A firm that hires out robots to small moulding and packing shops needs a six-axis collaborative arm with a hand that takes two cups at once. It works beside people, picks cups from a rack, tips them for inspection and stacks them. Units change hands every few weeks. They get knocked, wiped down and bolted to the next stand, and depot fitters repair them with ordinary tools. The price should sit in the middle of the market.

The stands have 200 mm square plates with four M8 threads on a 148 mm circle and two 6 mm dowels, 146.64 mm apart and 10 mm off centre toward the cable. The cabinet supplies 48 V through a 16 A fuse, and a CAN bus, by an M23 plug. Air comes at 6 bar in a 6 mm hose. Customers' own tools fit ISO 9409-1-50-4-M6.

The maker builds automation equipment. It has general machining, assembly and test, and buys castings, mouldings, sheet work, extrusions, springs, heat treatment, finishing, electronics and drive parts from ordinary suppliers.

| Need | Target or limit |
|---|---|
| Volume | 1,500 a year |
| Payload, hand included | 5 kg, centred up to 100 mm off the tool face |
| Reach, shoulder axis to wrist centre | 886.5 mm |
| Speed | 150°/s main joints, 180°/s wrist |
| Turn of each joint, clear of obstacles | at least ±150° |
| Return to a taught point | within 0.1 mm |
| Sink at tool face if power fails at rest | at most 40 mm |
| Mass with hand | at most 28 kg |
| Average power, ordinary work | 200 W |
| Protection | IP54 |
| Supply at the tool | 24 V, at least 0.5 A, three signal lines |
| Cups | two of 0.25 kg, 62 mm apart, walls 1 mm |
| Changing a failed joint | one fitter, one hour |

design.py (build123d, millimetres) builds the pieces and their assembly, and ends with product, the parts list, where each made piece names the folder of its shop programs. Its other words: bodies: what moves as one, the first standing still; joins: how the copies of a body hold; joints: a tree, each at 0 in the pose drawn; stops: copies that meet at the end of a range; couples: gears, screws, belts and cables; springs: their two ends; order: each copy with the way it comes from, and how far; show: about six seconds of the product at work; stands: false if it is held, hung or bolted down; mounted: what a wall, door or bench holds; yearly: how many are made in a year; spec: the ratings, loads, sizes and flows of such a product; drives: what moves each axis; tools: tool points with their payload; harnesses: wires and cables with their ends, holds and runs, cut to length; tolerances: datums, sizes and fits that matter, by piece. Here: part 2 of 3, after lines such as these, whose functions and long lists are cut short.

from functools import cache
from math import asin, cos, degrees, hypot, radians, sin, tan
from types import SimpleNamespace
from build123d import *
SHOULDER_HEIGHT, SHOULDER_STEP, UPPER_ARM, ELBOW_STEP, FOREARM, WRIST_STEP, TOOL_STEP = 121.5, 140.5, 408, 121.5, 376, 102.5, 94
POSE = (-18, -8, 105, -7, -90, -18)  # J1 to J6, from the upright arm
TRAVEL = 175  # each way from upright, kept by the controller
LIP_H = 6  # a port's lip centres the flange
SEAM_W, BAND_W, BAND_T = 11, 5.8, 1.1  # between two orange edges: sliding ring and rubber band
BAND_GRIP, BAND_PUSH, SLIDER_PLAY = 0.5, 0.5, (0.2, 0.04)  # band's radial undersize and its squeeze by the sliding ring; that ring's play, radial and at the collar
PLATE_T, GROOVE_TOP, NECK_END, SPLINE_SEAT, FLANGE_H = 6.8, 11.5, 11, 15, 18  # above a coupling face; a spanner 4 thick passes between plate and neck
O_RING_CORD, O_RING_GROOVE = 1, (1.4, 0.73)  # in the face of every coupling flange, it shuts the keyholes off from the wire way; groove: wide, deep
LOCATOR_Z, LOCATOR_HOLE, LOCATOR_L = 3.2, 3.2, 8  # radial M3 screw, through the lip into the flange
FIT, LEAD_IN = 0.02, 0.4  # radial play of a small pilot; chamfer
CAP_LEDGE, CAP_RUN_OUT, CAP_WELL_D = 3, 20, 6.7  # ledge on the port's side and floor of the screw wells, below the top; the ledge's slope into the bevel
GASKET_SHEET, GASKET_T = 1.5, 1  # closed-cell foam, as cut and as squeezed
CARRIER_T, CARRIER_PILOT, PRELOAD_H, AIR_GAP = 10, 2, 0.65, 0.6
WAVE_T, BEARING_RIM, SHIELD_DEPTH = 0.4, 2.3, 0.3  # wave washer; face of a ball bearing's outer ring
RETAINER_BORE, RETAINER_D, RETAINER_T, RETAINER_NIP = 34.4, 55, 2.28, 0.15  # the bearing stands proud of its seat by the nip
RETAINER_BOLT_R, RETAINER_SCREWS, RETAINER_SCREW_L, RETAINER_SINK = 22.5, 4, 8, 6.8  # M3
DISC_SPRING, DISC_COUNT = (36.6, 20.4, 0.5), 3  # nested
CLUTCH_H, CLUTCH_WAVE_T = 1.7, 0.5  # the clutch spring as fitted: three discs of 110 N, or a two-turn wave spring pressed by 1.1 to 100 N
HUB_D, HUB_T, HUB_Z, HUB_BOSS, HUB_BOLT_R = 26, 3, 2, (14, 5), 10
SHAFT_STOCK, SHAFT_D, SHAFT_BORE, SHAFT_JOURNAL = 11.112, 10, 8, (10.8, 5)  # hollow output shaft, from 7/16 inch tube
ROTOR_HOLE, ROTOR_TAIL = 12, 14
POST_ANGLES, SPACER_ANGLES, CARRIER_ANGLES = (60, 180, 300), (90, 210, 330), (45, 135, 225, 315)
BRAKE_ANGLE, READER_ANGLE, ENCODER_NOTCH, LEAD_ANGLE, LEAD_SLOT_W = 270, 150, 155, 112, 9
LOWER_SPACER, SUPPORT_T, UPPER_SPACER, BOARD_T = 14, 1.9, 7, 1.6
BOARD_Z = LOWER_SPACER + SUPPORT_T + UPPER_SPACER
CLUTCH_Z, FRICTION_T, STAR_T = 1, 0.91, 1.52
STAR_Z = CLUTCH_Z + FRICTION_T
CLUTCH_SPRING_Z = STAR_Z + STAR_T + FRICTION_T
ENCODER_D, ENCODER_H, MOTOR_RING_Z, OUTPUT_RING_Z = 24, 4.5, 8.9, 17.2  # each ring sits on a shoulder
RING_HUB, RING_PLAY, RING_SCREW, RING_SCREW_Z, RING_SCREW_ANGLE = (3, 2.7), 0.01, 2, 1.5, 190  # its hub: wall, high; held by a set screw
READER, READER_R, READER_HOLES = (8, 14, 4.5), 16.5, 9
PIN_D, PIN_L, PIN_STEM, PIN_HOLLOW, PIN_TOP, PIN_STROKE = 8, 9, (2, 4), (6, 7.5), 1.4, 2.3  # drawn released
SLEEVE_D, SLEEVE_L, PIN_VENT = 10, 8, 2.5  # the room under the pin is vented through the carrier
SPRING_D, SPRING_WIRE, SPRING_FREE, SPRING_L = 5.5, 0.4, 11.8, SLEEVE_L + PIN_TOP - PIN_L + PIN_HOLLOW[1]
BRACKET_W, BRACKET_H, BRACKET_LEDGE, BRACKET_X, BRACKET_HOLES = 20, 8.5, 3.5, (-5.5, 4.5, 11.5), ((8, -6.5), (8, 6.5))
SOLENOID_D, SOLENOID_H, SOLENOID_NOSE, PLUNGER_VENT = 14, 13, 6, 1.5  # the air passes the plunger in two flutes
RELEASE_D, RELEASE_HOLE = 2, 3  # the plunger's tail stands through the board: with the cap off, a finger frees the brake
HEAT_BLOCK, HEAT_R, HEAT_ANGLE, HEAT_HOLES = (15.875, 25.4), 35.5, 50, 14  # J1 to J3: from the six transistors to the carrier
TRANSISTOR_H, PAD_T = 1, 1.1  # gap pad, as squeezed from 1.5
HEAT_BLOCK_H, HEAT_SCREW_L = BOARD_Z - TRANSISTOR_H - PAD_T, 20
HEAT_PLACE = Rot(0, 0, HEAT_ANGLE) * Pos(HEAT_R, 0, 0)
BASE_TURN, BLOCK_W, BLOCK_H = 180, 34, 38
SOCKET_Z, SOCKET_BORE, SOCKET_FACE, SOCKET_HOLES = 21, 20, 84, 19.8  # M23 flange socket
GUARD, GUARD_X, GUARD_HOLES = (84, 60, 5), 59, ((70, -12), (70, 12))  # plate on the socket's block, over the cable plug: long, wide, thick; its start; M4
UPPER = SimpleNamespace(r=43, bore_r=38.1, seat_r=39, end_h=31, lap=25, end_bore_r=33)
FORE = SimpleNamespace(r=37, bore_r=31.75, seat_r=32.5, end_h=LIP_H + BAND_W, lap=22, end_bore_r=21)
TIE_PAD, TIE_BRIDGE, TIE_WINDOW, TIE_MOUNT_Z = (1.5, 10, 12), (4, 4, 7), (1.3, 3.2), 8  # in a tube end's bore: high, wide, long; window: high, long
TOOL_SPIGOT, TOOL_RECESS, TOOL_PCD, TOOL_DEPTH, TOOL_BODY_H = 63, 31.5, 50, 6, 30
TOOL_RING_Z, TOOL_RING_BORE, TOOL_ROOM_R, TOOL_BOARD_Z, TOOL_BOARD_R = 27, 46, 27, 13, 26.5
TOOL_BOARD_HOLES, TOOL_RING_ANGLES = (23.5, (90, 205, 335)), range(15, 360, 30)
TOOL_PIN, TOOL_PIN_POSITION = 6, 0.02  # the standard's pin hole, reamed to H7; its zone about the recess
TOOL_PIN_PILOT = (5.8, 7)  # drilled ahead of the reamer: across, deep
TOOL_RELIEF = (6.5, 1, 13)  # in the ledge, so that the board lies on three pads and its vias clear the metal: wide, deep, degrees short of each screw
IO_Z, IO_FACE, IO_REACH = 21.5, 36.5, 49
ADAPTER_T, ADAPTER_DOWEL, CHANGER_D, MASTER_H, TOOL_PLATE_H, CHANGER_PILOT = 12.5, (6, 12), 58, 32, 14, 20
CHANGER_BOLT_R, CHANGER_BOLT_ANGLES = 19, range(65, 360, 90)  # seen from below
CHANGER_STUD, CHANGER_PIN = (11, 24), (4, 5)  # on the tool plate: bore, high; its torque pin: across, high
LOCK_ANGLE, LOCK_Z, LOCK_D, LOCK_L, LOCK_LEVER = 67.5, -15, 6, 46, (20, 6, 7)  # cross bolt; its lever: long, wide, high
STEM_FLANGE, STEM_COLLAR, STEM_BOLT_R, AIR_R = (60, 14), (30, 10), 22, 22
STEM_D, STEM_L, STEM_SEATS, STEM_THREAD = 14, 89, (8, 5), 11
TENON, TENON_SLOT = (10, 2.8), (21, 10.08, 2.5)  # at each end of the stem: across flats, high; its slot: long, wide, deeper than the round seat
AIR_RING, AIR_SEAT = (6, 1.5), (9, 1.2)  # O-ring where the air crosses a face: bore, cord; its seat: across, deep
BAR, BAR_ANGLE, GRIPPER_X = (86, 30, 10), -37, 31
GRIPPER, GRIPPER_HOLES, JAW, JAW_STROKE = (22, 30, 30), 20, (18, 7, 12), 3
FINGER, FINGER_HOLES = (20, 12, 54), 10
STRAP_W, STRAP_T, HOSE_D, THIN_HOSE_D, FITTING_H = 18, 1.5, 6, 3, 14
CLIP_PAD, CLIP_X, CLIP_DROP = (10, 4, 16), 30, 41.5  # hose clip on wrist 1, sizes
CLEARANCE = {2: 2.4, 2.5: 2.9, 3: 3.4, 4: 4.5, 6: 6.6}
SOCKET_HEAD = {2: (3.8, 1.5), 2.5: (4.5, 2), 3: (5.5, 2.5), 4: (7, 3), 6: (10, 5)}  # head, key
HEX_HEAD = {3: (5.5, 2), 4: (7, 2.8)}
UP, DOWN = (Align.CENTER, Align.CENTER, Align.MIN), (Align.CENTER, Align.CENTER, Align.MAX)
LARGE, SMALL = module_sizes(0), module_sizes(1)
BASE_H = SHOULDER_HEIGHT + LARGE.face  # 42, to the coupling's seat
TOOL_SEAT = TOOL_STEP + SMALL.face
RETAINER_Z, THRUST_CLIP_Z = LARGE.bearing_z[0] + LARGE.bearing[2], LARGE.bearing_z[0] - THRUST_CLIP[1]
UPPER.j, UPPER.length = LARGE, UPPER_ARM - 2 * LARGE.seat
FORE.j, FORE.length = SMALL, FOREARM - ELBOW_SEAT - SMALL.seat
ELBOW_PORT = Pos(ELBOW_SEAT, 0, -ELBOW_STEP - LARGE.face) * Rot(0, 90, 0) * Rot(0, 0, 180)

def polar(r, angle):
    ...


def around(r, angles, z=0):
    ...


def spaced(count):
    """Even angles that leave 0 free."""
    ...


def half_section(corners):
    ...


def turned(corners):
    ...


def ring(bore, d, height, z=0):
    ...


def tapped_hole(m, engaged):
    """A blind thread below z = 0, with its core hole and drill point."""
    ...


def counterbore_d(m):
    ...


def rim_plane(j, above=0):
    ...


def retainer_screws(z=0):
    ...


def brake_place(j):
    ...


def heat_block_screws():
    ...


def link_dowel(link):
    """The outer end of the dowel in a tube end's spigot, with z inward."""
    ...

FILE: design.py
def tool_body_outline():
    r, spigot, pilot = SMALL.port_r, TOOL_SPIGOT / 2 - 0.005, SMALL.pilot_r
    outside = [(spigot, 0, 0.5), (spigot, TOOL_DEPTH), (r, TOOL_DEPTH, 1), (r, TOOL_BODY_H, 0.3)]
    room = [(pilot, TOOL_BODY_H, LEAD_IN), (pilot, TOOL_RING_Z), (TOOL_ROOM_R, TOOL_RING_Z), (TOOL_ROOM_R, TOOL_BOARD_Z),
            (TOOL_ROOM_R - 6, TOOL_BOARD_Z), (TOOL_ROOM_R - 6, TOOL_BOARD_Z - 3.5), (0, TOOL_BOARD_Z - 3.5)]
    return outside, room, [(TOOL_RECESS / 2, 0, 0.5), (TOOL_RECESS / 2, TOOL_DEPTH), (0, TOOL_DEPTH)]


def tool_relief_face():
    (r, angles), (width, _, short) = TOOL_BOARD_HOLES, TOOL_RELIEF
    with BuildSketch() as relief:
        for start, end in zip(angles, (*angles[1:], angles[0] + 360)):
            SlotArc(Edge.make_circle(r, start_angle=start + short, end_angle=end - short), width)
    return relief.sketch


def make_tool_body():
    outside, room, recess = tool_body_outline()
    pin, pilot, drilled = TOOL_PIN / 2, TOOL_PIN_PILOT[0] / 2, TOOL_PIN_PILOT[1]
    with BuildPart() as part:
        revolve(half_section([*outside, *room, *recess[::-1]]), Axis.Z)
        with Locations(Rot(180, 0, 0)), PolarLocations(TOOL_PCD / 2, 4, 45):
            add(tapped_hole(6, TOOL_DEPTH), mode=Mode.SUBTRACT)
        with Locations((TOOL_PCD / 2, 0)):
            add(turned([(0, 0), (pin, 0), (pin, TOOL_DEPTH), (pilot, TOOL_DEPTH), (pilot, drilled), (0, drilled + pilot * tan(radians(20)))]), mode=Mode.SUBTRACT)
        with Locations(*around(SMALL.bolt_r, TOOL_RING_ANGLES, TOOL_RING_Z)):
            add(tapped_hole(2.5, 4.2), mode=Mode.SUBTRACT)
        extrude(Pos(0, 0, TOOL_BOARD_Z) * tool_relief_face(), -TOOL_RELIEF[1], mode=Mode.SUBTRACT)
        with Locations(*around(*TOOL_BOARD_HOLES, TOOL_BOARD_Z)):
            add(tapped_hole(2, 3.4), mode=Mode.SUBTRACT)
        with Locations(Pos(SMALL.port_r, 0, IO_Z) * Rot(0, 90, 0)):
            CounterBoreHole(4, 6, SMALL.port_r - IO_FACE, SMALL.port_r - TOOL_ROOM_R + 1)
    return part.part


def tool_ring_outline():
    j, top = SMALL, TOOL_SEAT + LIP_H
    outside = [(j.pilot_r - j.play, TOOL_RING_Z, 0.5), (j.pilot_r - j.play, TOOL_BODY_H + 0.1), (j.port_r, TOOL_BODY_H + 0.1, 0.3), (j.port_r, top, 0.3)]
    return outside, [(TOOL_RING_BORE / 2, TOOL_RING_Z, 0.3), (TOOL_RING_BORE / 2, TOOL_SEAT, 0.5), (j.pilot_r, TOOL_SEAT), (j.pilot_r, top, LEAD_IN)]


def make_tool_ring():
    outside, inside = tool_ring_outline()
    with BuildPart() as part:
        revolve(half_section([*outside, *inside[::-1]]), Axis.Z)
        with Locations(*around(SMALL.bolt_r, SMALL.bolt_angles, TOOL_SEAT)):
            Hole(1.5)
        with Locations(*around(SMALL.bolt_r, TOOL_RING_ANGLES, TOOL_SEAT)):
            CounterSinkHole(CLEARANCE[2.5] / 2, 3, counter_sink_angle=90)
        with Locations(Pos(-SMALL.neck_r, 0, TOOL_SEAT + LOCATOR_Z) * Rot(0, 90, 0)):
            Hole(LOCATOR_HOLE / 2, 2)
    return part.part


# ---- Tooling
def adapter_outline():
    r, spigot = TOOL_SPIGOT / 2, TOOL_RECESS / 2 - FIT
    return [(r, -ADAPTER_T, 0.5), (r, 0, 0.5), (spigot, 0), (spigot, 4, 0.5)], [(CHANGER_PILOT / 2, -ADAPTER_T, LEAD_IN), (CHANGER_PILOT / 2, 4, LEAD_IN)]


def make_adapter():
    outside, inside = adapter_outline()
    with BuildPart() as part:
        revolve(half_section([*outside, *inside[::-1]]), Axis.Z)
        with Locations(Pos(0, 0, -ADAPTER_T) * Rot(180, 0, 0)):
            with PolarLocations(TOOL_PCD / 2, 4, 45):
                CounterBoreHole(CLEARANCE[6] / 2, counterbore_d(6) / 2, 6.5)
            with Locations(*around(CHANGER_BOLT_R, CHANGER_BOLT_ANGLES)):
                add(tapped_hole(4, 6), mode=Mode.SUBTRACT)
            with Locations((TOOL_PCD / 2, 0)):
                Hole(3)
    return part.part


def stem_flange_outline():
    (d, t), (collar_d, collar_h), pilot = STEM_FLANGE, STEM_COLLAR, CHANGER_PILOT / 2 - FIT
    return [(collar_d / 2, -t - collar_h, 1), (collar_d / 2, -t), (d / 2, -t, 0.5), (d / 2, 0, 0.5), (pilot, 0), (pilot, 2, LEAD_IN)]


def make_stem_flange():
    outside = stem_flange_outline()
    low = outside[0][1]
    shoulder = low + STEM_SEATS[0] - TENON_SLOT[2]
    with BuildPart() as part:
        revolve(half_section([*outside, (0, 2), (0, shoulder), (STEM_D / 2, shoulder), (STEM_D / 2, low, LEAD_IN)]), Axis.Z)
        with BuildSketch(Plane.XY.offset(low)):
            SlotOverall(*TENON_SLOT[:2], rotation=BAR_ANGLE)
        extrude(amount=STEM_SEATS[0], mode=Mode.SUBTRACT)
        CounterBoreHole(CLEARANCE[6] / 2, counterbore_d(6) / 2, 9)
        with Locations(Pos(0, 0, -STEM_FLANGE[1]) * Rot(180, 0, 0)), PolarLocations(STEM_BOLT_R, 4, 45):
            CounterBoreHole(CLEARANCE[4] / 2, counterbore_d(4) / 2, 4.5)
        with Locations((0, -AIR_R)):
            CounterBoreHole(2.5, AIR_SEAT[0] / 2, AIR_SEAT[1])  # M5 air passage
    return part.part


def make_stem():
    with BuildPart() as part:
        revolve(half_section([(0, 0), (STEM_D / 2 - FIT, 0, 0.5), (STEM_D / 2 - FIT, STEM_L, 0.5), (0, STEM_L)]), Axis.Z)
        with Locations(Pos(0, 0, STEM_L), Rot(180, 0, 0)):
            add(tapped_hole(6, STEM_THREAD), mode=Mode.SUBTRACT)
            with GridLocations(0, TENON[0] + 4, 1, 2):
                Box(STEM_D, 4, TENON[1], align=DOWN, mode=Mode.SUBTRACT)
    return part.part


def make_gripper_bar():
    with BuildPart() as part:
        with BuildSketch():
            RectangleRounded(BAR[0], BAR[1], 3)
        extrude(amount=-BAR[2])
        CounterBoreHole(CLEARANCE[6] / 2, STEM_D / 2, STEM_SEATS[1] - TENON_SLOT[2])
        with BuildSketch():
            SlotOverall(*TENON_SLOT[:2])
        extrude(amount=-STEM_SEATS[1], mode=Mode.SUBTRACT)
        with GridLocations(2 * GRIPPER_X, GRIPPER_HOLES, 2, 2):
            Hole(CLEARANCE[4] / 2)
        with Locations(Pos(0, 0, -BAR[2]) * Rot(180, 0, 0)), GridLocations(2 * GRIPPER_X, 0, 2, 1):
            CounterBoreHole(2.5, AIR_SEAT[0] / 2, AIR_SEAT[1])  # M5 air passages
    return part.part


def make_finger():
    """The gripping face lies on y = 0; the step at the top sits on the jaw."""
    with BuildPart() as part:
        Box(*FINGER, align=(Align.CENTER, Align.MIN, Align.MAX))
        Box(FINGER[0], JAW[1], JAW[2] - 1, align=(Align.CENTER, Align.MIN, Align.MAX), mode=Mode.SUBTRACT)
        with Locations(Pos(0, 0, 1 - JAW[2] / 2) * Rot(90, 0, 0)), GridLocations(FINGER_HOLES, 0, 2, 1):
            Hole(CLEARANCE[3] / 2)
    return part.part


# ---- Bought units, drawn to their outside sizes
def make_stator(j):
    (d, bore, stack), (rim, high), z = j.stator, j.winding, j.stator_z
    outer, inner, top = d / 2 - rim, bore / 2 + 1.3, z + stack
    with BuildPart() as part:
        revolve(half_section([(bore / 2, z), (inner, z), (inner, z - high, 1), (outer, z - high, 1), (outer, z), (d / 2, z),
                              (d / 2, top), (outer, top), (outer, top + high, 1), (inner, top + high, 1), (inner, top), (bore / 2, top)]), Axis.Z)
        with Locations((0, 0, z)), PolarLocations(bore / 2, 18):
            Box(2.2, 1.2, stack, align=UP, mode=Mode.SUBTRACT)  # slot mouths
    return part.part


def make_magnet_ring(j):
    r, length = j.stator[1] / 2 - AIR_GAP, j.stator[2] + 4
    with BuildPart() as part:
        add(ring(j.rotor_bore, 2 * r, length, j.stator_z - 2))
        with Locations((0, 0, j.stator_z - 2)), PolarLocations(r, 20):
            Box(4, 0.5, length, align=UP, mode=Mode.SUBTRACT)  # between the magnets
    return part.part


def make_flexspline(j):
    (bolt_r, count, _), cup, web = j.reducer_bolts, j.pitch_r - 0.5, j.front_z - 1
    with BuildPart() as part:
        revolve(half_section([(cup, j.spline_z + 0.5), (j.pitch_r, j.spline_z + 0.5), (j.pitch_r, web - 0.5), (bolt_r - 4, web - 0.5), (bolt_r - 4, j.brim_z),
                              (j.reducer_r - FIT, j.brim_z), (j.reducer_r - FIT, j.front_z, 0.3), (bolt_r - 4, j.front_z), (bolt_r - 4, web), (cup, web)]), Axis.Z)
        with Locations(*around(bolt_r, spaced(count), j.brim_z)):
            Hole(CLEARANCE[j.screw] / 2)
    return part.part


def roller_race(j, play):
    r, middle = j.roller_r + play, (j.race_z + j.brim_z) / 2
    return [(r, j.race_z), (r, middle - 2.5), (r + 2.5, middle), (r, middle + 2.5), (r, j.brim_z)]


def make_output_bearing(j):
    """Outer ring of the reducer's crossed roller bearing, with the seat of its lip seal."""
    (bolt_r, count, _), seat = j.reducer_bolts, j.roller_seal[0] / 2
    with BuildPart() as part:
        revolve(half_section([(j.reducer_r - FIT, j.roller_z, 0.3), (j.reducer_r - FIT, j.brim_z), *roller_race(j, 0.03)[::-1], (seat, j.race_z), (seat, j.roller_z)]), Axis.Z)
        with Locations(*around(bolt_r, spaced(count), j.brim_z)):
            Hole(CLEARANCE[j.screw] / 2)
    return part.part


def make_circular_spline(j):
    """With the crossed roller bearing's inner ring; no teeth, and the rollers as one ridge"""
    (bolt_r, count, _), teeth = j.spline_bolts, j.spline_z + j.spline_w
    with BuildPart() as part:
        revolve(half_section([(j.pitch_r + 0.05, j.spline_z), (j.spline_r - FIT, j.spline_z, 0.3), (j.spline_r - FIT, j.race_z), *roller_race(j, 0),
                              (j.pitch_r + 1.5, j.brim_z), (j.pitch_r + 1.5, teeth), (j.pitch_r + 0.05, teeth)]), Axis.Z)
        with Locations(*around(bolt_r, spaced(count), j.spline_z)):
            Hole(j.screw / 2, j.spline_w)
    return part.part


def make_wave_generator(j):
    bore, r, low, teeth = j.nose_d / 2, j.pitch_r - 0.55, j.spline_z + 0.5, j.spline_z + j.spline_w
    return turned([(bore, low), (r, low), (r, teeth, 0.3), (bore + 5, teeth), (bore + 5, teeth + 4), (bore, teeth + 4, 0.5)])


def ball_race(j, play):
    bore, d, width = j.bearing
    r = bore / 2 + 0.16 * (d - bore) + play
    return [(r, 0), (r, width / 4), (r + width / 4, width / 2), (r, width * 3 / 4), (r, width)]


def make_bearing_inner(j):
    """With its row of balls as one ridge"""
    bore, _, width = j.bearing
    return turned([(bore / 2, 0), *ball_race(j, 0), (bore / 2, width)])


def make_bearing_outer(j):
    """With its two shields."""
    (_, d, width), ((r, _), *race, _) = j.bearing, ball_race(j, 0.02)
    shield = [(d / 2, 0, 0.3), (d / 2 - BEARING_RIM, 0), (d / 2 - BEARING_RIM, SHIELD_DEPTH), (r, SHIELD_DEPTH)]
    return turned([*shield, *race, *[(r, width - z, *c) for r, z, *c in shield[::-1]]])


def make_lip_seal(shaft, d, width):
    r, lip = d / 2, shaft / 2 - 0.25
    return turned([(lip + 0.6, 0), (r, 0), (r, width, 0.3), (r - 1, width), (r - 1, 1), (lip + 1.2, 1), (lip + 0.9, width - 0.4), (lip, width - 0.6), (lip, width - 1.2)])


def make_o_ring(bore, cord):
    with BuildPart() as part:
        Torus((bore + cord) / 2, cord / 2)
    return part.part


def make_wave_washer(bore, d, height, thickness=WAVE_T):
    wave = (height - thickness) / 2
    rims = [Edge.make_spline([(*polar(r, a), wave + wave * cos(radians(3 * a))) for a in range(0, 360, 10)], periodic=True) for r in (bore / 2, d / 2)]
    with BuildPart() as part:
        extrude(Face.make_surface_from_curves(*rims), thickness, dir=(0, 0, 1))
    return part.part


def make_disc_spring():
    """As fitted: pressed down by three quarters of its cone."""
    (d, bore, t), cone = DISC_SPRING, CLUTCH_H - DISC_COUNT * DISC_SPRING[2]
    return turned([(bore / 2, cone), (d / 2, 0), (d / 2, t), (bore / 2, cone + t)])


def make_circlip(groove, thickness):
    with BuildPart() as part:
        with BuildSketch():
            Circle(groove / 2 + 2.2)
            with Locations((groove / 2 + 1.7, 0)):
                RectangleRounded(3.8, 7.5, 1)
                Rectangle(6, 1.2, mode=Mode.SUBTRACT)
                with GridLocations(0, 4.2, 1, 2):
                    Circle(0.85, mode=Mode.SUBTRACT)
            Circle(groove / 2, mode=Mode.SUBTRACT)
        extrude(amount=thickness)
    return part.part


def make_encoder_ring(shaft):
    """A hub on z = 0 with its set screw's thread at +x, and the magnetic track above it."""
    wall, high = RING_HUB
    with BuildPart() as part:
        revolve(half_section([(shaft / 2, 0), (shaft / 2 + wall, 0), (shaft / 2 + wall, high), (ENCODER_D / 2, high), (ENCODER_D / 2, ENCODER_H), (shaft / 2, ENCODER_H)]), Axis.Z)
        with Locations(ring_screw(shaft)):
            Hole(RING_SCREW / 2, wall + 1)
    return part.part


def ring_screw(shaft):
    return Pos(shaft / 2 + RING_HUB[0], 0, RING_SCREW_Z) * Rot(0, 90, 0)


def make_gap_pad():
    with BuildPart() as part:
        Box(*HEAT_BLOCK, PAD_T, align=UP)
    return part.part


def make_reader(hole):
    with BuildPart() as part:
        Box(*READER, align=UP)
        with GridLocations(0, READER_HOLES, 1, 2):
            Hole(hole / 2)
    return part.part


def make_brake_sleeve():
    return ring(PIN_D, SLEEVE_D + 0.04, SLEEVE_L, -SLEEVE_L)


def plunger_outline(play, travel):
    tip = PIN_TOP + PIN_STEM[1] - BRACKET_H
    return [(1.5 + play, tip), (1.5 + play, 2), (3 + play, 2), (3 + play, 9 + travel), (RELEASE_D / 2 + play, 9 + travel)]


def make_solenoid():
    nose, room = SOLENOID_NOSE / 2, plunger_outline(0.05, PIN_STROKE)
    return turned([(nose, room[0][1]), (nose, 0), (SOLENOID_D / 2, 0), (SOLENOID_D / 2, SOLENOID_H, 0.5), (room[-1][0], SOLENOID_H), *room[::-1]])


def make_plunger():
    outline, top = plunger_outline(0, 0), BOARD_Z + BOARD_T + 2 - BRACKET_H
    with BuildPart() as part:
        revolve(half_section([(0, outline[0][1]), *outline, (RELEASE_D / 2, top, 0.3), (0, top)]), Axis.Z)
        with PolarLocations(outline[2][0], 2):
            Hole(PLUNGER_VENT / 2)
    return part.part


def make_spacer(length):
    """Male-female hexagon standoff, M3."""
    with BuildPart() as part:
        with BuildSketch():
            RegularPolygon(2.75, 6, major_radius=False)
        extrude(amount=length)
        Cylinder(1.5, 6, align=DOWN)
        with Locations((0, 0, length)):
            Hole(1.5, 6)
    return part.part


def make_socket_screw(m, length):
    head, key = SOCKET_HEAD[m]
    with BuildPart() as part:
        revolve(half_section([(0, -length), (m / 2, -length, 0.12 * m), (m / 2, 0), (head / 2, 0), (head / 2, m, 0.1 * m), (0, m)]), Axis.Z)
        with BuildSketch(Plane.XY.offset(m)):
            RegularPolygon(key / 2, 6, major_radius=False)
        extrude(amount=-0.55 * m, mode=Mode.SUBTRACT)
    return part.part


def make_set_screw(m, length):
    with BuildPart() as part:
        revolve(half_section([(0, -length), (m / 2, -length, 0.25 * m), (m / 2, 0), (0, 0)]), Axis.Z)
        with BuildSketch():
            RegularPolygon(0.225 * m, 6, major_radius=False)
        extrude(amount=-0.6 * m, mode=Mode.SUBTRACT)
    return part.part


def make_hex_screw(j):
    """With its captive washer."""
    m, length, (washer_d, washer_t), (flats, height) = j.screw, j.bolt_length, j.washer, HEX_HEAD[j.screw]
    with BuildPart() as part:
        with BuildSketch():
            RegularPolygon(flats / 2, 6, major_radius=False)
        extrude(amount=height)
        revolve(half_section([(0, -length), (m / 2, -length, 0.12 * m), (m / 2, -washer_t), (washer_d / 2, -washer_t), (washer_d / 2, 0), (0, 0)]), Axis.Z)
    return part.part


def cross_screw(m, length, head):
    with BuildPart() as part:
        revolve(half_section([(0, -length), (m / 2, -length, 0.12 * m), *head]), Axis.Z)
        with BuildSketch(Plane.XY.offset(head[-1][1])), PolarLocations(0, 2, angular_range=180):
            Rectangle(m, 0.25 * m)
        extrude(amount=-0.45 * m, mode=Mode.SUBTRACT)
    return part.part


def make_pan_screw(m, length):
    return cross_screw(m, length, [(m / 2, 0), (0.8 * m + 0.4, 0), (0.8 * m + 0.4, 0.36 * m), (0.6 * m, 0.8 * m), (0, 0.8 * m)])


def make_flush_screw(m, length):
    return cross_screw(m, length, [(m / 2, -0.62 * m), (1.12 * m, 0), (0, 0)])


def make_base_socket():
    """M23 socket on a square flange."""
    with BuildPart() as part:
        with BuildSketch():
            RectangleRounded(26, 26, 3)
            with GridLocations(SOCKET_HOLES, SOCKET_HOLES, 2, 2):
                Circle(1.35, mode=Mode.SUBTRACT)
        extrude(amount=3)
        revolve(half_section([(0, -12), (SOCKET_BORE / 2 - 0.1, -12), (SOCKET_BORE / 2 - 0.1, 1), (10.5, 1), (10.5, 9), (11.5, 9), (11.5, 18), (0, 18)]), Axis.Z)
    return part.part


def fluted(corners, r, z, length, count):
    """A turned nut or cap with a grip of straight flutes."""
    with BuildPart() as part:
        revolve(half_section(corners), Axis.Z)
        with Locations((0, 0, z)), PolarLocations(r, count):
            Box(0.8, 2.5 * r / count, length, align=UP, mode=Mode.SUBTRACT)
    return part.part


def make_base_plug():
    return fluted([(11.5, 9), (14, 9, 0.5), (14, 26, 0.5), (12, 26), (12, 42), (10, 43), (10, 52, 2), (0, 52), (0, 18), (11.5, 18)], 14, 11, 13, 16)


def make_io_socket():
    """M8, eight pins."""
    return turned([(0, -8), (4, -8), (4, 0), (5.5, 0), (5.5, 2), (4, 2), (4, 10), (0, 10)])


def make_io_cap():
    top = IO_REACH - IO_FACE
    return fluted([(4, 2), (6, 2), (6, top, 0.8), (0, top), (0, 10.5), (4, 10.5)], 6, 2, top - 3, 18)


def make_changer_master():
    """It takes the plate's stud and torque pin; the lock's cross bolt goes through the stud."""
    r, pilot, floor = CHANGER_D / 2, CHANGER_PILOT / 2 - FIT, CHANGER_STUD[1] + 1 - MASTER_H
    socket = [(0, floor), (CHANGER_PILOT / 2, floor), (CHANGER_PILOT / 2, -MASTER_H, 0.8)]
    with BuildPart() as part:
        revolve(half_section([*socket, (r, -MASTER_H, 0.8), (r, -3, 0.8), (r - 4, -3), (r - 4, 0), (pilot, 0), (pilot, 3, 0.5), (0, 3)]), Axis.Z)
        with Locations((0, 0, -6)), PolarLocations(r + 2, 8):
            Cylinder(5.5, 18, align=DOWN, mode=Mode.SUBTRACT)
        with BuildSketch(Plane.XZ.offset(r - 5)), Locations((0, -15)):
            RectangleRounded(26, 22, 5)
        extrude(amount=14)  # air block
        with Locations(Pos(0, 0, -MASTER_H) * Rot(180, 0, 0)), Locations(*around(CHANGER_BOLT_R, CHANGER_BOLT_ANGLES)):
            CounterBoreHole(CLEARANCE[4] / 2, counterbore_d(4) / 2, 8)
        with Locations(CHANGER_PORT):
            CounterBoreHole(1.5, 2.5, 6, -CHANGER_PORT.position.Y - AIR_R)
        with Locations((0, -AIR_R, -MASTER_H)):
            Hole(2, MASTER_H + CHANGER_PORT.position.Z + 2)
        with Locations((0, AIR_R, -MASTER_H)):
            Hole(CHANGER_PIN[0] / 2, CHANGER_PIN[1] + 1)
        with Locations(CHANGER_LOCK):
            CounterBoreHole(LOCK_D / 2, LOCK_D / 2 + FIT, r, LOCK_L + 2)
    return part.part


def make_changer_plate():
    r, stud, (bore, high), (pin_d, pin_h), low = CHANGER_D / 2, CHANGER_PILOT / 2 - FIT, CHANGER_STUD, CHANGER_PIN, -TOOL_PLATE_H
    with BuildPart() as part:
        revolve(half_section([(CHANGER_PILOT / 2, low), (r, low, 0.8), (r, 0, 0.8), (stud, 0), (stud, high, 1), (bore / 2, high), (bore / 2, low + 3), (CHANGER_PILOT / 2, low + 3)]), Axis.Z)
        with Locations((0, AIR_R)):
            add(turned([(0, 0), (pin_d / 2 - FIT, 0), (pin_d / 2 - FIT, pin_h, 0.5), (0, pin_h)]))
        with Locations(Pos(0, 0, MASTER_H) * CHANGER_LOCK):
            Hole(LOCK_D / 2 + FIT)
        with Locations((0, 0, low)), PolarLocations(STEM_BOLT_R, 4, 45):
            Hole(2, 9)
        with Locations((0, -AIR_R)):
            CounterBoreHole(2, AIR_SEAT[0] / 2, AIR_SEAT[1])
    return part.part


def make_changer_lock():
    """Turned by its lever, it draws the stud up; the slight taper that does so is left off"""
    long, wide, high = LOCK_LEVER
    with BuildPart() as part:
        revolve(half_section([(0, -LOCK_L), (LOCK_D / 2, -LOCK_L, 0.8), (LOCK_D / 2, 0), (LOCK_D / 2 + 2, 0), (LOCK_D / 2 + 2, 2), (0, 2)]), Axis.Z)
        with BuildSketch(Plane.XY.offset(1)):
            SlotOverall(long, wide)
        extrude(amount=high - 1)
    return part.part


def make_fitting(tube):
    """Push-in fitting, M5."""
    r = tube / 2
    return turned([(1.2, -4), (2.5, -4), (2.5, 0), (r + 2, 0), (r + 2, 12, 0.8), (r + 0.8, 12), (r + 0.8, 13), (r + 1.8, 13), (r + 1.8, FITTING_H), (r, FITTING_H), (r, 3), (1.2, 3)])


def make_y_piece():
    """Push-in Y with a clip for the stem, which lies on the z axis."""
    with BuildPart() as part:
        with BuildSketch():
            Circle(STEM_D / 2 + 1.2)
            with Locations((0, -AIR_R)):
                SlotOverall(22, 10, rotation=90)
            Rectangle(4, AIR_R, align=(Align.CENTER, Align.MAX))
            Circle(STEM_D / 2 - FIT, mode=Mode.SUBTRACT)
        extrude(amount=8)
        with BuildSketch(Plane.XY.offset(8)), Locations((0, -AIR_R)):
            SlotOverall(22, 10, rotation=90)
        extrude(amount=8)
        with Locations((0, -AIR_R)):
            Cylinder(4.5, 26, align=UP)
    return part.part


def make_gripper():
    """The jaws' feet run in T-slots along y."""
    high = GRIPPER[2]
    with BuildPart() as part:
        Box(*GRIPPER, align=DOWN)
        chamfer(part.edges().filter_by(Axis.Z), 1.5)
        with Locations((0, 0, -high)):
            Box(6.1, 2 * (JAW[1] + JAW_STROKE), 2, align=UP, mode=Mode.SUBTRACT)
        with Locations((0, 0, 1.95 - high)):
            Box(10.1, 2 * (JAW[1] + JAW_STROKE), 3.1, align=UP, mode=Mode.SUBTRACT)
        with GridLocations(0, GRIPPER_HOLES, 1, 2):
            Hole(2, 8)
        Hole(1.5, 10)
    return part.part


def make_gripper_jaw():
    with BuildPart() as part:
        half = [(JAW[0] / 2, -JAW[2]), (JAW[0] / 2, -0.05), (3, -0.05), (3, 2), (5, 2), (5, 5)]
        extrude(half_section([*half, *[(-x, z) for x, z in half[::-1]]]), JAW[1], dir=(0, 1, 0))
        with Locations(Pos(0, 0, -JAW[2] / 2) * Rot(90, 0, 0)), GridLocations(FINGER_HOLES, 0, 2, 1):
            Hole(1.5)
    return part.part


def make_strap(link):
    """Hook-and-loop strap round a tube and the air hose at +x."""
    with BuildPart() as part:
        with BuildSketch():
            Circle(link.r + STRAP_T)
            with Locations((link.r + STRAP_T + HOSE_D / 2, 0)):
                Circle(HOSE_D / 2 + STRAP_T)
                Circle(HOSE_D / 2 + 0.05, mode=Mode.SUBTRACT)
            Circle(link.r, mode=Mode.SUBTRACT)
        extrude(amount=STRAP_W / 2, both=True)
    return part.part


def make_hose_clip():
    """Self-adhesive saddle under the neck of wrist 1, round the air hose on its z axis."""
    with BuildPart() as part:
        with Locations((0, HOSE_D / 2, 0)):
            Box(*CLIP_PAD, align=(Align.CENTER, Align.MIN, Align.CENTER))
        Cylinder(HOSE_D / 2 + STRAP_T, 10)
        Cylinder(HOSE_D / 2 + 0.05, CLIP_PAD[2], mode=Mode.SUBTRACT)
        with Locations(Pos(0, CLIP_DROP, 0) * Rot(0, 90, 0)):
            Cylinder(SMALL.port_r + 0.3, CLIP_PAD[0], mode=Mode.SUBTRACT)
    return part.part


def make_tie_mount(link):
    """Its pad lies in a tube end's bore at -x; the tie passes under its bridge."""
    wall, beside = -link.end_bore_r, (Align.MIN, Align.CENTER, Align.CENTER)
    with BuildPart() as part:
        with Locations((wall, 0)):
            Box(*TIE_PAD, align=beside)
            Box(*TIE_BRIDGE, align=beside)
        with Locations((wall + TIE_PAD[0], 0)):
            Box(TIE_WINDOW[0], TIE_PAD[1], TIE_WINDOW[1], align=beside, mode=Mode.SUBTRACT)
        Cylinder(link.end_bore_r, TIE_PAD[2], mode=Mode.INTERSECT)
    return part.part


def make_dowel(d, length):
    return turned([(0, 0), (d / 2, 0, d / 10), (d / 2, length, d / 10), (0, length)])


# ---- The chain of frames. A coupling's frame lies on its seat, with z from the port into the flange.
BASE = Rot(0, 0, BASE_TURN)
BASE_SEAT = BASE * Pos(0, 0, BASE_H)
J1 = Pos(0, 0, SHOULDER_HEIGHT) * Rot(0, 0, POSE[0])
J2 = J1 * LARGE.port * Pos(0, 0, -LARGE.face) * Rot(0, 0, 180 + POSE[1])
UPPER.ends = [J2 * LARGE.port, J2 * LARGE.port * Pos(0, 0, UPPER.length) * Rot(180, 0, 0)]
J3 = UPPER.ends[1] * LARGE.port.inverse()
ELBOW = J3 * Rot(0, 0, 180 + POSE[2]) * Pos(0, 0, LARGE.face)
FORE.ends = [ELBOW * ELBOW_PORT, ELBOW * ELBOW_PORT * Pos(0, 0, FORE.length) * Rot(180, 0, 0)]
J4 = FORE.ends[1] * SMALL.port.inverse()
J5 = J4 * Rot(0, 0, 180 - POSE[3]) * Pos(0, 0, SMALL.face) * SMALL.port.inverse()
J6 = J5 * Rot(0, 0, 180 - POSE[4]) * Pos(0, 0, SMALL.face) * SMALL.port.inverse()
TOOL = J6 * Rot(0, 0, 180 - POSE[5]) * Pos(0, 0, -TOOL_STEP)
BASE_SOCKET = BASE * Pos(SOCKET_FACE, 0, SOCKET_Z) * Rot(0, 90, 0)
GUARD_SEAT = BASE * Pos(0, 0, BLOCK_H)
IO_SOCKET = TOOL * Pos(IO_FACE, 0, IO_Z) * Rot(0, 90, 0)
CHANGER = TOOL * Pos(0, 0, -ADAPTER_T)
CHANGER_PORT = Pos(0, -CHANGER_D / 2 - 9, -17) * Rot(90, 0, 0)
CHANGER_LOCK = Rot(0, 0, LOCK_ANGLE) * Pos(CHANGER_D / 2, 0, LOCK_Z) * Rot(0, 90, 0)
STEM_TOP = CHANGER * Pos(0, 0, -MASTER_H - TOOL_PLATE_H)
STEM = STEM_TOP * Pos(0, 0, STEM_SEATS[0] - STEM_FLANGE[1] - STEM_COLLAR[1] - STEM_L)
BAR_TOP = STEM * Pos(0, 0, STEM_SEATS[1]) * Rot(0, 0, BAR_ANGLE)
Y_PIECE = STEM * Pos(0, 0, 45)
FLIP = Rot(180, 0, 0)
HUB_BUSH = Pos(0, 0, HUB_Z) * FLIP

MODULES = [  # name, sizes, housing's frame and body, output flange's frame and body
    ("J1", LARGE, J1, "shoulder", BASE_SEAT, "base"),
    ("J2", LARGE, J2, "upper arm", J1 * LARGE.port, "shoulder"),
    ("J3", LARGE, J3, "upper arm", ELBOW, "forearm"),
    ("J4", SMALL, J4, "forearm", J5 * SMALL.port, "wrist 1"),
    ("J5", SMALL, J5, "wrist 1", J6 * SMALL.port, "wrist 2"),
    ("J6", SMALL, J6, "wrist 2", TOOL * Pos(0, 0, TOOL_SEAT), "tool"),
]
LINKS = ["base", "shoulder", "upper arm", "forearm", "wrist 1", "wrist 2", "tool"]

# Lasting and peak N m, degrees a second. At 70% the motors give 203 and 30 N m all day, and the wrist's peak is 15% more for seconds.
# The reducers allow a mean of 140 and 14
LARGE.rating, SMALL.rating = (140, 200, 150), (14, 34, 180)

# Every screw into metal gets medium thread locker, but for the caps', which the foam gasket keeps under load.
places, bodies, fitted = {}, {link: [] for link in LINKS}, {}
joins, joints, couples, drives, springs, stops, order = [], [], [], [], [], [], []


def point(frame, x=0, y=0, z=0):
    return [round(c, 3) for c in (frame * Pos(x, y, z)).position]


def way(frame, x=0, y=0, z=1):
    return [round(c, 6) for c in (frame * Pos(x, y, z)).position - frame.position]


def put(piece, body, *frames):
    """Places copies of a piece on a body, and gives their names."""
    there = places.setdefault(piece, [])
    names = [f"{piece}-{len(there) + k + 1}" for k in range(len(frames))]
    there += frames
    bodies.setdefault(body, []).extend(names)
    return names


def copies(piece, part):
    return [frame * part for frame in places[piece]]


def step(names, frame, side=1, travel=60):
    return {"put": names, "from": way(frame, z=side), "travel": travel}


def group(name, first, *steps):
    order.append({"group": name, "steps": [{"put": first}, *steps]})
    return [f"@{name}"]


def join(how, host, *guests):
    joins.extend([name, host[0], how] for names in guests for name in names)


def each(frame, points, turn=Location()):
    return [frame * Pos(*p) * turn for p in points]


def coupling_screws(j, frame, body):
    return step(put(f"Hex screw M{j.screw}x{j.bolt_length}", body, *each(frame, around(j.bolt_r, j.bolt_angles, PLATE_T))), frame)

def couple_on(names, j, frame, port_body, side):
    """Heads through the keyholes, a twist, then the locating screw. side: 1 if the flange comes, -1 if the port does."""
    order.append({**step(names, frame, side, 40), "turn": {"at": point(frame), "axis": way(frame), "angle": -side * j.twist}})
    # The coupling screws are put in at their final height; they go in one turn slack, and are tightened with ring and band pushed back
    # At 3 and 1.3 N m they pull 4 and 2.3 kN, 165 MPa under the washers: at a friction of 0.15 the face holds 350 and 105 N m. The locating screw only clocks it.
    locator = frame * Pos(-j.port_r - 0.02, 0, LOCATOR_Z) * Rot(0, -90, 0)
    order.append(step(put(f"Socket screw M3x{LOCATOR_L}", port_body, locator), locator, 1, 15))


def fit_heat_block(name, at, body, carrier):
    """About 5 K a watt from the transistors to the carrier: 20 K at the lasting current."""
    foot = at * Pos(0, 0, LARGE.deck) * HEAT_PLACE
    block, pad = put("Heat block", body, foot), put("Gap pad", body, foot * Pos(0, 0, HEAT_BLOCK_H))
    screws = put(f"Socket screw M3x{HEAT_SCREW_L}", body, *each(at, heat_block_screws(), FLIP))
    join("glue", block, pad)
    return group(f"{name} carrier", carrier, step(block, at), step(screws, at, -1), step(pad, at))


def fit_rotor(name, j, at, body, shaft, magnets):
    """The rotor with its two bearings, and the front flange with its seal."""
    size, rotor, seats = j.name, f"{name} rotor", [at * Pos(0, 0, z) for z in j.bearing_z]
    inner, outer = put(f"{size} bearing inner ring", rotor, *seats), put(f"{size} bearing outer ring", body, *seats)
    front, seal = put(f"{size} front flange", body, at), put(f"{size} motor seal", body, seats[0] * Pos(0, 0, -j.seal_gap) * FLIP)
    ahead, behind = ([*rings] for rings in zip(inner, outer))
    join("glue", shaft, magnets)
    join("press", shaft, inner)
    join("press", front, seal)
    if j is SMALL:
        return [step(group(f"{name} front flange", front, step(seal, at)), at, -1, 70),
                step(group(f"{name} rotor set", shaft, step(magnets, at, 1, 80), step(ahead, at, -1), step(behind, at)), at, 1, 150)]
    retainer, clip = put("Bearing retainer", body, at * Pos(0, 0, RETAINER_Z)), put("Bearing circlip", rotor, at * Pos(0, 0, THRUST_CLIP_Z))
    screws = put(f"Flush screw M3x{RETAINER_SCREW_L}", body, *each(at, retainer_screws(RETAINER_Z + RETAINER_T)))
    join("snap", shaft, clip)
    flange = group(f"{name} front flange", front, step(ahead, at), step(retainer, at), step(screws, at))  # pressed on by a sleeve on the inner ring
    return [step(group(f"{name} rotor set", shaft, step(magnets, at, 1, 80), step(behind, at), *(step(names, at, -1) for names in (flange, clip, seal))), at, -1, 150)]


def fit_drive_train(name, j, at, body, face, output):
    """Motor, reducer and output of one module: its housing, and the steps that fill it."""
    size, rotor, (bolt_r, count, length) = j.name, f"{name} rotor", j.reducer_bolts
    housing, stator, carrier = (put(f"{size} {piece}", body, at) for piece in ("housing", "stator", "carrier"))
    shaft, magnets, cam = (put(f"{size} {piece}", rotor, at) for piece in ("rotor shaft", "magnet ring", "wave generator"))
    flexspline, race = put(f"{size} flexspline", body, at), put(f"{size} output bearing", body, at)
    race_seal = put(f"{size} reducer seal", body, at * Pos(0, 0, j.roller_z))
    spline, flange = put(f"{size} circular spline", output, face * Pos(0, 0, -j.face)), put(f"{size} output flange", output, face)
    nose_seal = put(f"{size} output seal", output, face * Pos(0, 0, SPLINE_SEAT - j.nose_seal[1]))
    hub, tube = (put(piece, output, face * Pos(0, 0, HUB_Z)) for piece in ("Shaft hub", f"{size} hollow shaft"))
    bush = put("Wire bush", output, face * HUB_BUSH)
    join("glue", housing, stator)
    join("press", shaft, cam)
    join("press", race, race_seal)
    join("press", flange, nose_seal)
    join("glue", tube, hub, bush)
    rear = fit_heat_block(name, at, body, carrier) if j is LARGE else carrier
    steps = [
        step(stator, at, -1, 100),
        *fit_rotor(name, j, at, body, shaft, magnets),
        step(put(f"{size} preload washer", body, at * Pos(0, 0, j.bearing_z[1] + j.bearing[2])), at),
        step(rear, at),
        step(put(f"Socket screw M{j.screw}x12", body, *each(at, around(j.carrier_bolt_r, CARRIER_ANGLES, j.deck - 4))), at),
        # Three lip seals keep the grease in; both faces of the brim and the spline's face get flange sealant.
        step(flexspline + race + race_seal + spline, at, -1, 70),
        step(cam, at, -1, 70),  # last of the reducer, from the flexspline's toothed end: turned as it is pressed on, with the shaft's tail on an anvil
        # Tightened crosswise while the rotor turns slowly: the wave generator centres the floating front flange, and the nose is gauged to 0.02 from the spline.
        step(put(f"Socket screw M{j.screw}x{length}", body, *each(at, around(bolt_r, spaced(count), j.roller_z), FLIP)), at, -1, 70),
        step(put(f"{size} band", body, at * Pos(0, 0, j.front - BAND_W)), at, -1),
        step(put(f"{size} sliding ring", body, at * Pos(0, 0, j.face + PLATE_T + SLIDER_PLAY[1])), at, -1),
        step(group(f"{name} output flange", flange, step(nose_seal, at)), at, -1),
        step(put(f"Socket screw M{j.screw}x{j.spline_bolts[2]}", output, *each(face, around(j.spline_bolts[0], spaced(j.spline_bolts[1]), j.screw + 0.5), FLIP)), at, -1),
        step(group(f"{name} hollow shaft", tube, step(hub, at, -1), step(bush, at, -1)), at, -1, 150),
        step(put("Pan screw M2x6", output, *each(face, around(HUB_BOLT_R, range(0, 360, 60), HUB_Z), FLIP)), at, -1),
        step(put(f"{size} O-ring", output, face * Pos(0, 0, O_RING_GROOVE[1] / 2)), at, -1),  # grease keeps it in its groove
    ]
    fitted[name] = SimpleNamespace(housing=housing, stator=stator, magnets=magnets, carrier=carrier, shaft=shaft, tube=tube, cam=cam, spline=spline, flange=flange, hub_bush=bush)
    return steps


def fit_brake(name, j, at, body):
    """The star between its friction washers, and the sprung pin that the solenoid holds clear of it."""
    # The washers get a film of lithium grease, and each clutch is gauged to slip at 1.2 to 2 or 0.22 to 0.37 N m (friction 0.12 to 0.2).
    # That is 145 to 240 or 22 to 37 N m at the joint: over the loaded arm's weight, under the reducer's limit for an emergency stop.
    # At full speed a gap of the star passes in 5.3 or 4.8 ms; the spring throws the 4 g of pin and plunger through the star's thickness in 4 ms.
    m, rotor, pin_body, deck, foot = fitted[name], f"{name} rotor", f"{name} brake pin", at * Pos(0, 0, j.deck), at * brake_place(j)
    washers = put(f"{j.name} friction washer", rotor, deck * Pos(0, 0, CLUTCH_Z), deck * Pos(0, 0, STAR_Z + STAR_T))
    sleeve, spring = put("Brake sleeve", body, foot), put("Brake spring", body, foot * Pos(0, 0, -SLEEVE_L))
    pin, plunger = put("Brake pin", pin_body, foot * Pos(0, 0, PIN_TOP)), put("Solenoid plunger", pin_body, foot * Pos(0, 0, BRACKET_H))
    star = put(f"{j.name} brake star", f"{name} brake star", deck * Pos(0, 0, STAR_Z))
    m.solenoid = put("Brake solenoid", body, foot * Pos(0, 0, BRACKET_H))
    join("press", m.carrier, sleeve)
    joints.append({"name": f"{name} brake slip", "type": "hinge", "on": rotor, "moves": f"{name} brake star", "at": point(deck, z=STAR_Z + STAR_T / 2), "axis": way(at), "holds_by": washers[1:] + star})
    joints.append({"name": f"{name} brake", "type": "slide", "on": body, "moves": pin_body, "at": point(foot, z=-3), "axis": way(foot), "range": [0, PIN_STROKE]})
    stops.extend({"joint": f"{name} brake", "at": end, "between": plunger + m.solenoid} for end in (0, PIN_STROKE))
    springs.append({"copy": spring[0], "from": [body, point(foot, z=-SLEEVE_L)], "to": [pin_body, point(foot, z=SPRING_L - SLEEVE_L)]})
    drives.append({"joint": f"{name} brake", "by": m.solenoid + plunger, "rated": 1, "peak": 1, "speed": 100})  # its least push, at the open gap
    clutch = [put(f"{j.name} clutch spring", rotor, deck * Pos(0, 0, CLUTCH_SPRING_Z + k * DISC_SPRING[2])) for k in range(DISC_COUNT if j is LARGE else 1)]
    circlip = put(f"{j.name} circlip", rotor, at * Pos(0, 0, j.circlip_z))
    join("snap", m.shaft, circlip)
    stack = [sleeve, spring, pin, washers[:1], star, washers[1:], *clutch, circlip,
             put("Brake bracket", body, foot), put("Socket screw M3x16", body, *each(foot * Pos(0, 0, BRACKET_H), BRACKET_HOLES)), m.solenoid + plunger]
    return [step(names, at) for names in stack]


def fit_encoder_ring(piece, shaft, deck, height, body):
    """Only its set screw holds it, so that the joint comes apart again."""
    hub = deck * Rot(0, 0, RING_SCREW_ANGLE) * height
    screw = hub * ring_screw(shaft) * Pos(0, 0, -RING_PLAY)
    return [step(put(piece, body, hub), deck), step(put(f"Set screw M{RING_SCREW}x{RING_HUB[0]}", body, screw), screw, 1, 6)]


def fit_electronics(name, j, at, body, output):
    """Both encoders on the support plate, the drive board above them, and the cap's posts."""
    m, deck, spacers = fitted[name], at * Pos(0, 0, j.deck), around(j.spacer_r, SPACER_ANGLES)
    plate_top = deck * Pos(0, 0, LOWER_SPACER + SUPPORT_T)
    reader = plate_top * Rot(0, 0, READER_ANGLE) * Pos(READER_R, 0, 0)
    motor_ring = fit_encoder_ring("Motor encoder ring", ROTOR_TAIL, deck, Pos(0, 0, MOTOR_RING_Z), f"{name} rotor")
    output_ring = fit_encoder_ring("Output encoder ring", SHAFT_D, deck, Pos(0, 0, OUTPUT_RING_Z + ENCODER_H) * FLIP, output)
    plate, support = put(f"{j.name} support plate", body, deck * Pos(0, 0, LOWER_SPACER)), put("Support ring", body, plate_top)
    m.motor_reader, m.output_reader = put("Motor encoder reader", body, reader * Pos(0, 0, -SUPPORT_T - READER[2])), put("Output encoder reader", body, reader)
    m.board, m.board_bush = put(f"{j.name} drive board", body, deck * Pos(0, 0, BOARD_Z)), put("Wire bush", body, at * j.board_bush)
    screws = put("Pan screw M2x10", body, *each(reader, [(0, side * READER_HOLES / 2, READER[2]) for side in (-1, 1)]))
    join("glue", m.board, m.board_bush)
    join("press", plate, support)
    encoders = group(f"{name} encoder plate", plate, step(support, at), step(m.output_reader, at), step(m.motor_reader, at, -1), step(screws, at))
    below = [put("Lower spacer", body, *each(deck, spacers)), encoders]
    above = [put("Upper spacer", body, *each(plate_top, spacers)), put(f"{j.name} cap post", body, *each(deck, around(j.post_r, POST_ANGLES))), m.board,
             put("Pan screw M3x6", body, *each(at * Pos(0, 0, j.board_top), spacers)), m.board_bush]
    return [*motor_ring, *(step(names, at) for names in below), *output_ring, *(step(names, at) for names in above)]


def fit_module(index):
    """One whole joint, built aside; gives its group."""
    name, j, at, body, _, output = MODULES[index]
    axis, (rated, peak, speed) = way(at, z=1 if j is LARGE else -1), j.rating
    joints.insert(index, {"name": name, "type": "hinge", "on": LINKS[index], "moves": LINKS[index + 1], "at": point(at, z=j.roller_z), "axis": axis,
                          "range": [-TRAVEL - POSE[index], TRAVEL - POSE[index]]})
    joints.append({"name": f"{name} rotor", "type": "hinge", "on": body, "moves": f"{name} rotor", "at": point(at), "axis": axis})
    steps = fit_drive_train(*MODULES[index]) + fit_brake(name, j, at, body) + fit_electronics(name, j, at, body, output)
    m = fitted[name]
    couples.append({"follows": f"{name} rotor", "drive": name, "ratio": j.ratio if body == LINKS[index] else -j.ratio, "between": m.cam + m.spline, "unit": True})
    drives.insert(index, {"joint": name, "by": m.stator + m.magnets, "rated": rated, "peak": peak, "speed": speed, "brake": True})
    return group(name, m.housing, *steps, coupling_screws(j, at * j.port, body))


def fit_link(link, name, body):
    tube, ends = put(f"{name} tube", body, link.ends[0] * Pos(0, 0, link.end_h)), put(f"{name} end", body, *link.ends)
    bands = put(f"{link.j.name} band", body, *[end * Pos(0, 0, LIP_H) for end in link.ends])
    o_rings = put(f"{link.j.name} O-ring", body, *[end * Pos(0, 0, O_RING_GROOVE[1] / 2) for end in link.ends])
    link.mounts, pinned = put(f"{name} tie mount", body, *[end * Pos(0, 0, TIE_MOUNT_Z) for end in link.ends]), []
    join("glue", tube, ends)
    for side, piece, mount, end in zip(("near", "far"), ends, link.mounts, link.ends):
        dowel = put("Link dowel", body, end * link_dowel(link))
        join("press", [piece], dowel)
        join("glue", [piece], [mount])
        pinned += group(f"{name} {side} end", [piece], step(dowel, end * link_dowel(link), -1, 30), step([mount], end * Rot(0, 90, 0), 1, 15))
    return group(name, tube, *[step([piece], end, -1) for pieces in (pinned, bands, o_rings) for piece, end in zip(pieces, link.ends)])


def fit_tool_end():
    seat, socket = TOOL * Pos(0, 0, TOOL_SEAT), put("Tool socket", "tool", IO_SOCKET)
    return group("Tool end", put("Tool body", "tool", TOOL),
                 step(put("Tool board", "tool", TOOL * Pos(0, 0, TOOL_BOARD_Z)), TOOL),
                 step(put("Pan screw M2x5", "tool", *each(TOOL, around(*TOOL_BOARD_HOLES, TOOL_BOARD_Z + BOARD_T))), TOOL),
                 step(socket, IO_SOCKET), step(put("Socket cap", "tool", IO_SOCKET), IO_SOCKET), step(put("Tool ring", "tool", TOOL), TOOL),
                 step(put("Flush screw M2.5x10", "tool", *each(seat, around(SMALL.bolt_r, TOOL_RING_ANGLES, -0.2))), TOOL),
                 coupling_screws(SMALL, seat, "tool"))


def fit_cap(j, at, body):
    order.append(step(put(f"{j.name} cap gasket", body, at * rim_plane(j, (GASKET_T - GASKET_SHEET) / 2).location), at))
    order.append(step(put(f"{j.name} cap", body, at), at))
    order.append(step(put("Socket screw M3x6", body, *each(at, around(j.post_r, POST_ANGLES, j.top - CAP_LEDGE))), at, 1, 15))


def fit_gripper(name, at):
    """An air gripper with a piston and a finger on each jaw."""
    case, jaws, steps = put("Gripper", "tool", at), [], []
    for side, turn in (("right jaw", 0), ("left jaw", 180)):
        jaw, body = at * Rot(0, 0, turn) * Pos(0, JAW_STROKE, -GRIPPER[2]), f"{name} {side}"
        outside = jaw * Pos(0, FINGER[1], -JAW[2] / 2) * Rot(-90, 0, 0)
        jaws += put("Gripper jaw", body, jaw)
        joints.append({"name": body, "type": "slide", "on": "tool", "moves": body, "at": point(jaw, y=JAW[1] / 2, z=3), "axis": way(jaw, 0, -1, 0), "range": [0, JAW_STROKE]})
        steps += [step(put("Finger", body, jaw * Pos(0, 0, -1)), outside, 1, 30),
                  step(put("Socket screw M3x10", body, *each(outside, [(-FINGER_HOLES / 2, 0), (FINGER_HOLES / 2, 0)])), outside, 1, 20)]
        drives.append({"joint": body, "by": case + jaws[-1:], "rated": 20, "peak": 20, "speed": 60})
    return group(name, case + jaws, *steps)


def fit_tooling():
    adapter, dowel, stem = put("Adapter", "tool", TOOL), put("Dowel", "tool", TOOL * Pos(TOOL_PCD / 2, 0, -6.5)), put("Stem", "tool", STEM * Rot(0, 0, BAR_ANGLE))
    bar, y_piece, sides = put("Gripper bar", "tool", BAR_TOP), put("Y piece", "tool", Y_PIECE), [(GRIPPER_X, 0), (-GRIPPER_X, 0)]
    grippers = [fit_gripper(name, frame) for name, frame in zip(("front gripper", "rear gripper"), each(BAR_TOP * Pos(0, 0, -BAR[2]), sides))]
    join("press", adapter, dowel)
    join("clamp", stem, y_piece)
    top = group("Stem top", put("Stem flange", "tool", STEM_TOP), step(put("Air O-ring", "tool", STEM_TOP * Pos(0, -AIR_R, -AIR_SEAT[1] / 2)), TOOL),
                step(put("Changer plate", "tool", CHANGER * Pos(0, 0, -MASTER_H)), TOOL),
                step(put("Socket screw M4x16", "tool", *each(STEM_TOP, around(STEM_BOLT_R, spaced(4), 4.5 - STEM_FLANGE[1]), FLIP)), TOOL, -1),
                step(put("Fitting 3", "tool", STEM_TOP * Pos(0, -AIR_R, -STEM_FLANGE[1]) * FLIP), TOOL, -1))
    hand = group("Hand", bar, step(put("Air O-ring", "tool", *each(BAR_TOP * Pos(0, 0, AIR_SEAT[1] / 2 - BAR[2]), sides)), TOOL, -1),
                 *[step(gripper, TOOL, -1) for gripper in grippers],
                 step(put("Socket screw M4x16", "tool", *each(BAR_TOP, [(x, side * GRIPPER_HOLES / 2) for x, _ in sides for side in (-1, 1)])), TOOL),
                 step(put("Fitting 3", "tool", *each(BAR_TOP, sides)), TOOL), step(stem, TOOL),
                 step(put("Socket screw M6x16", "tool", BAR_TOP * Pos(0, 0, -BAR[2]) * FLIP), TOOL, -1, 110), step(y_piece, TOOL),
                 step(top, TOOL), step(put("Socket screw M6x16", "tool", STEM_TOP * Pos(0, 0, -9)), TOOL, 1, 70),
                 step(put("Air O-ring", "tool", CHANGER * Pos(0, -AIR_R, -MASTER_H - AIR_SEAT[1] / 2)), TOOL))
    order.extend([step(group("Tool adapter", adapter, step(dowel, TOOL)), TOOL, -1),
                  step(put("Socket screw M6x12", "tool", *each(TOOL, around(TOOL_PCD / 2, spaced(4), 6.5 - ADAPTER_T), FLIP)), TOOL, -1),
                  step(put("Changer master", "tool", CHANGER), TOOL, -1),
                  step(put("Socket screw M4x30", "tool", *each(CHANGER * Rot(180, 0, 0), around(CHANGER_BOLT_R, CHANGER_BOLT_ANGLES, MASTER_H - 8))), TOOL, -1),
                  step(put("Fitting 6", "tool", CHANGER * CHANGER_PORT), CHANGER * CHANGER_PORT, 1, 20), step(hand, TOOL, -1, 40),
                  step(put("Changer lock", "tool", CHANGER * CHANGER_LOCK), CHANGER * CHANGER_LOCK)])


UPPER.straps = [UPPER.ends[0] * Pos(0, 0, 100) * Rot(0, 0, -70)]
FORE.straps = [FORE.ends[0] * Pos(0, 0, z) * Rot(0, 0, 250) for z in (60, 200)]
HOSE_CLIP = J5 * Pos(CLIP_X, -CLIP_DROP, 0)

order.append({"put": put("Base", "base", BASE)})
order.append(coupling_screws(LARGE, BASE_SEAT, "base"))
couple_on(fit_module(0), LARGE, BASE_SEAT, "base", 1)
order.append(step(put("Base socket", "base", BASE_SOCKET), BASE_SOCKET))
order.append(step(put("Socket screw M2.5x8", "base", *each(BASE_SOCKET, around(SOCKET_HOLES / 2**0.5, spaced(4), 3))), BASE_SOCKET))
order.append(step(put("Plug guard", "base", GUARD_SEAT), BASE_SOCKET))
order.append(step(put("Socket screw M4x12", "base", *each(GUARD_SEAT, [(*p, GUARD[2]) for p in GUARD_HOLES])), GUARD_SEAT))
couple_on(fit_module(1), LARGE, J1 * LARGE.port, "shoulder", 1)
couple_on(fit_link(UPPER, "Upper arm", "upper arm"), LARGE, UPPER.ends[0], "upper arm", 1)
couple_on(fit_module(2), LARGE, UPPER.ends[1], "upper arm", -1)
couple_on(group("Elbow bend", put("Elbow", "forearm", ELBOW), coupling_screws(LARGE, ELBOW, "forearm"), coupling_screws(SMALL, FORE.ends[0], "forearm")), LARGE, ELBOW, "forearm", -1)
couple_on(fit_link(FORE, "Forearm", "forearm"), SMALL, FORE.ends[0], "forearm", 1)
couple_on(fit_module(3), SMALL, FORE.ends[1], "forearm", -1)
couple_on(fit_module(4), SMALL, J5 * SMALL.port, "wrist 1", -1)
couple_on(fit_module(5), SMALL, J6 * SMALL.port, "wrist 2", -1)
couple_on(fit_tool_end(), SMALL, TOOL * Pos(0, 0, TOOL_SEAT), "tool", -1)
for module in MODULES:
    fit_cap(*module[1:4])
fit_tooling()
order.append(step(put("Base plug", "base", BASE_SOCKET), BASE_SOCKET))
for name, link in (("Upper arm", UPPER), ("Forearm", FORE)):
    order.append({"put": put(f"{name} strap", name.lower(), *link.straps), "in_place": "wound"})
    join("tie", [f"{name} tube-1"], order[-1]["put"])  # closed by its hooks and loops
order.append(step(put("Hose clip", "wrist 1", HOSE_CLIP), HOSE_CLIP * Rot(90, 0, 0), 1, 20))
join("glue", ["Small housing-2"], ["Hose clip-1"])


# ---- Wiring
# Rails: 48 V from the cabinet through the base socket, 4.2 A in ordinary work and 14 A to lift the full load at full speed. The controller keeps the sum
#   of the axes to 16 A lasting and 30 A for a second. The cabinet holds the slow 16 A fuse and the braking resistor; the socket's shell bonds the base to the screen.
#   The rail is looped from board to board with the CAN pair, through every hollow shaft. It leaves the elbow's board by a 5 A fuse (J9), which guards
#   the AWG20 wire, 6 A terminals and 10 A plug of forearm, wrist and tool end, and ends on the tool board at a 1 A fuse; the CAN pair ends there in 120 ohms.
#   Each drive board makes 12 V, 0.7 A (gate drivers, brake) and 3.3 V, 0.15 A (processor, encoders); the tool board 24 V, 0.8 A and 3.3 V.
# Each joint: motor on the three half bridges (J5; peaks of 17.5 and 4.2 A), with a thermistor beside them; motor encoder (J6), whose angle signal commutates
#   from power-up; output encoder (J7), which tells the motor's turn; brake solenoid on a low-side switch (J8).
#   The solenoid pulls in at 0.5 A for 0.2 s, 1 N against the spring's 0.39, and holds at 0.2 A, 2 N against 0.96; hot, it keeps two thirds of that.
# Stop: the cabinet's contactors open the rail and put the 3 ohm braking resistor across it, so that a coasting or falling arm can't hold it up.
#   Under 37 V each board's lockout turns its 12 V off, whatever the processor does: the gate drivers stop, and the sprung pins catch the brake stars.
LARGE.bus, SMALL.bus = SimpleNamespace(size="AWG14", amps=16, d=4.8), SimpleNamespace(size="AWG20", amps=5, d=2.7)  # d: across the bundle
LARGE.phase, SMALL.phase = ("AWG16", 12), ("AWG22", 3)  # size, amps
FREE_LENGTHS = {
    "Large motor": 65, "Large motor encoder": 45, "Large output encoder": 45, "Large brake": 27,
    "Small motor": 50, "Small motor encoder": 25, "Small output encoder": 21, "Small brake": 24,
    "Base power": 25, "Base CAN": 25, "Tool power": 25, "Tool CAN": 45, "Tool socket": 16, "Cabinet cable": 96,
    "Large shaft power": 37, "Large port power": 22, "Small shaft power": 23, "Small port power": 20, "Elbow power": 34,
    "Large shaft CAN": 27, "Large port CAN": 24, "Small shaft CAN": 23, "Small port CAN": 24, "Elbow CAN": 29,
    "Large twist": 139, "Small twist": 111,
    "Base bus": 140, "Shoulder bus": 68, "Upper arm bus": 44, "Forearm bus": 145, "Wrist 1 bus": 58, "Wrist 2 bus": 58, "Tool bus": 85,
    "Upper arm tube": 275, "Forearm tube": 265, "Forearm tail": 44,
    "Stem hose": 6, "Front gripper hose": 52, "Rear gripper hose": 59,
}
harnesses = []


def end_on(names, by, frame, **more):
    return {"on": names[0], "by": by, "at": point(frame), "out": way(frame), "row": way(frame, 0, 1, 0), **more}


def hold_at(frame, **more):
    return {"at": point(frame), "along": way(frame), **more}
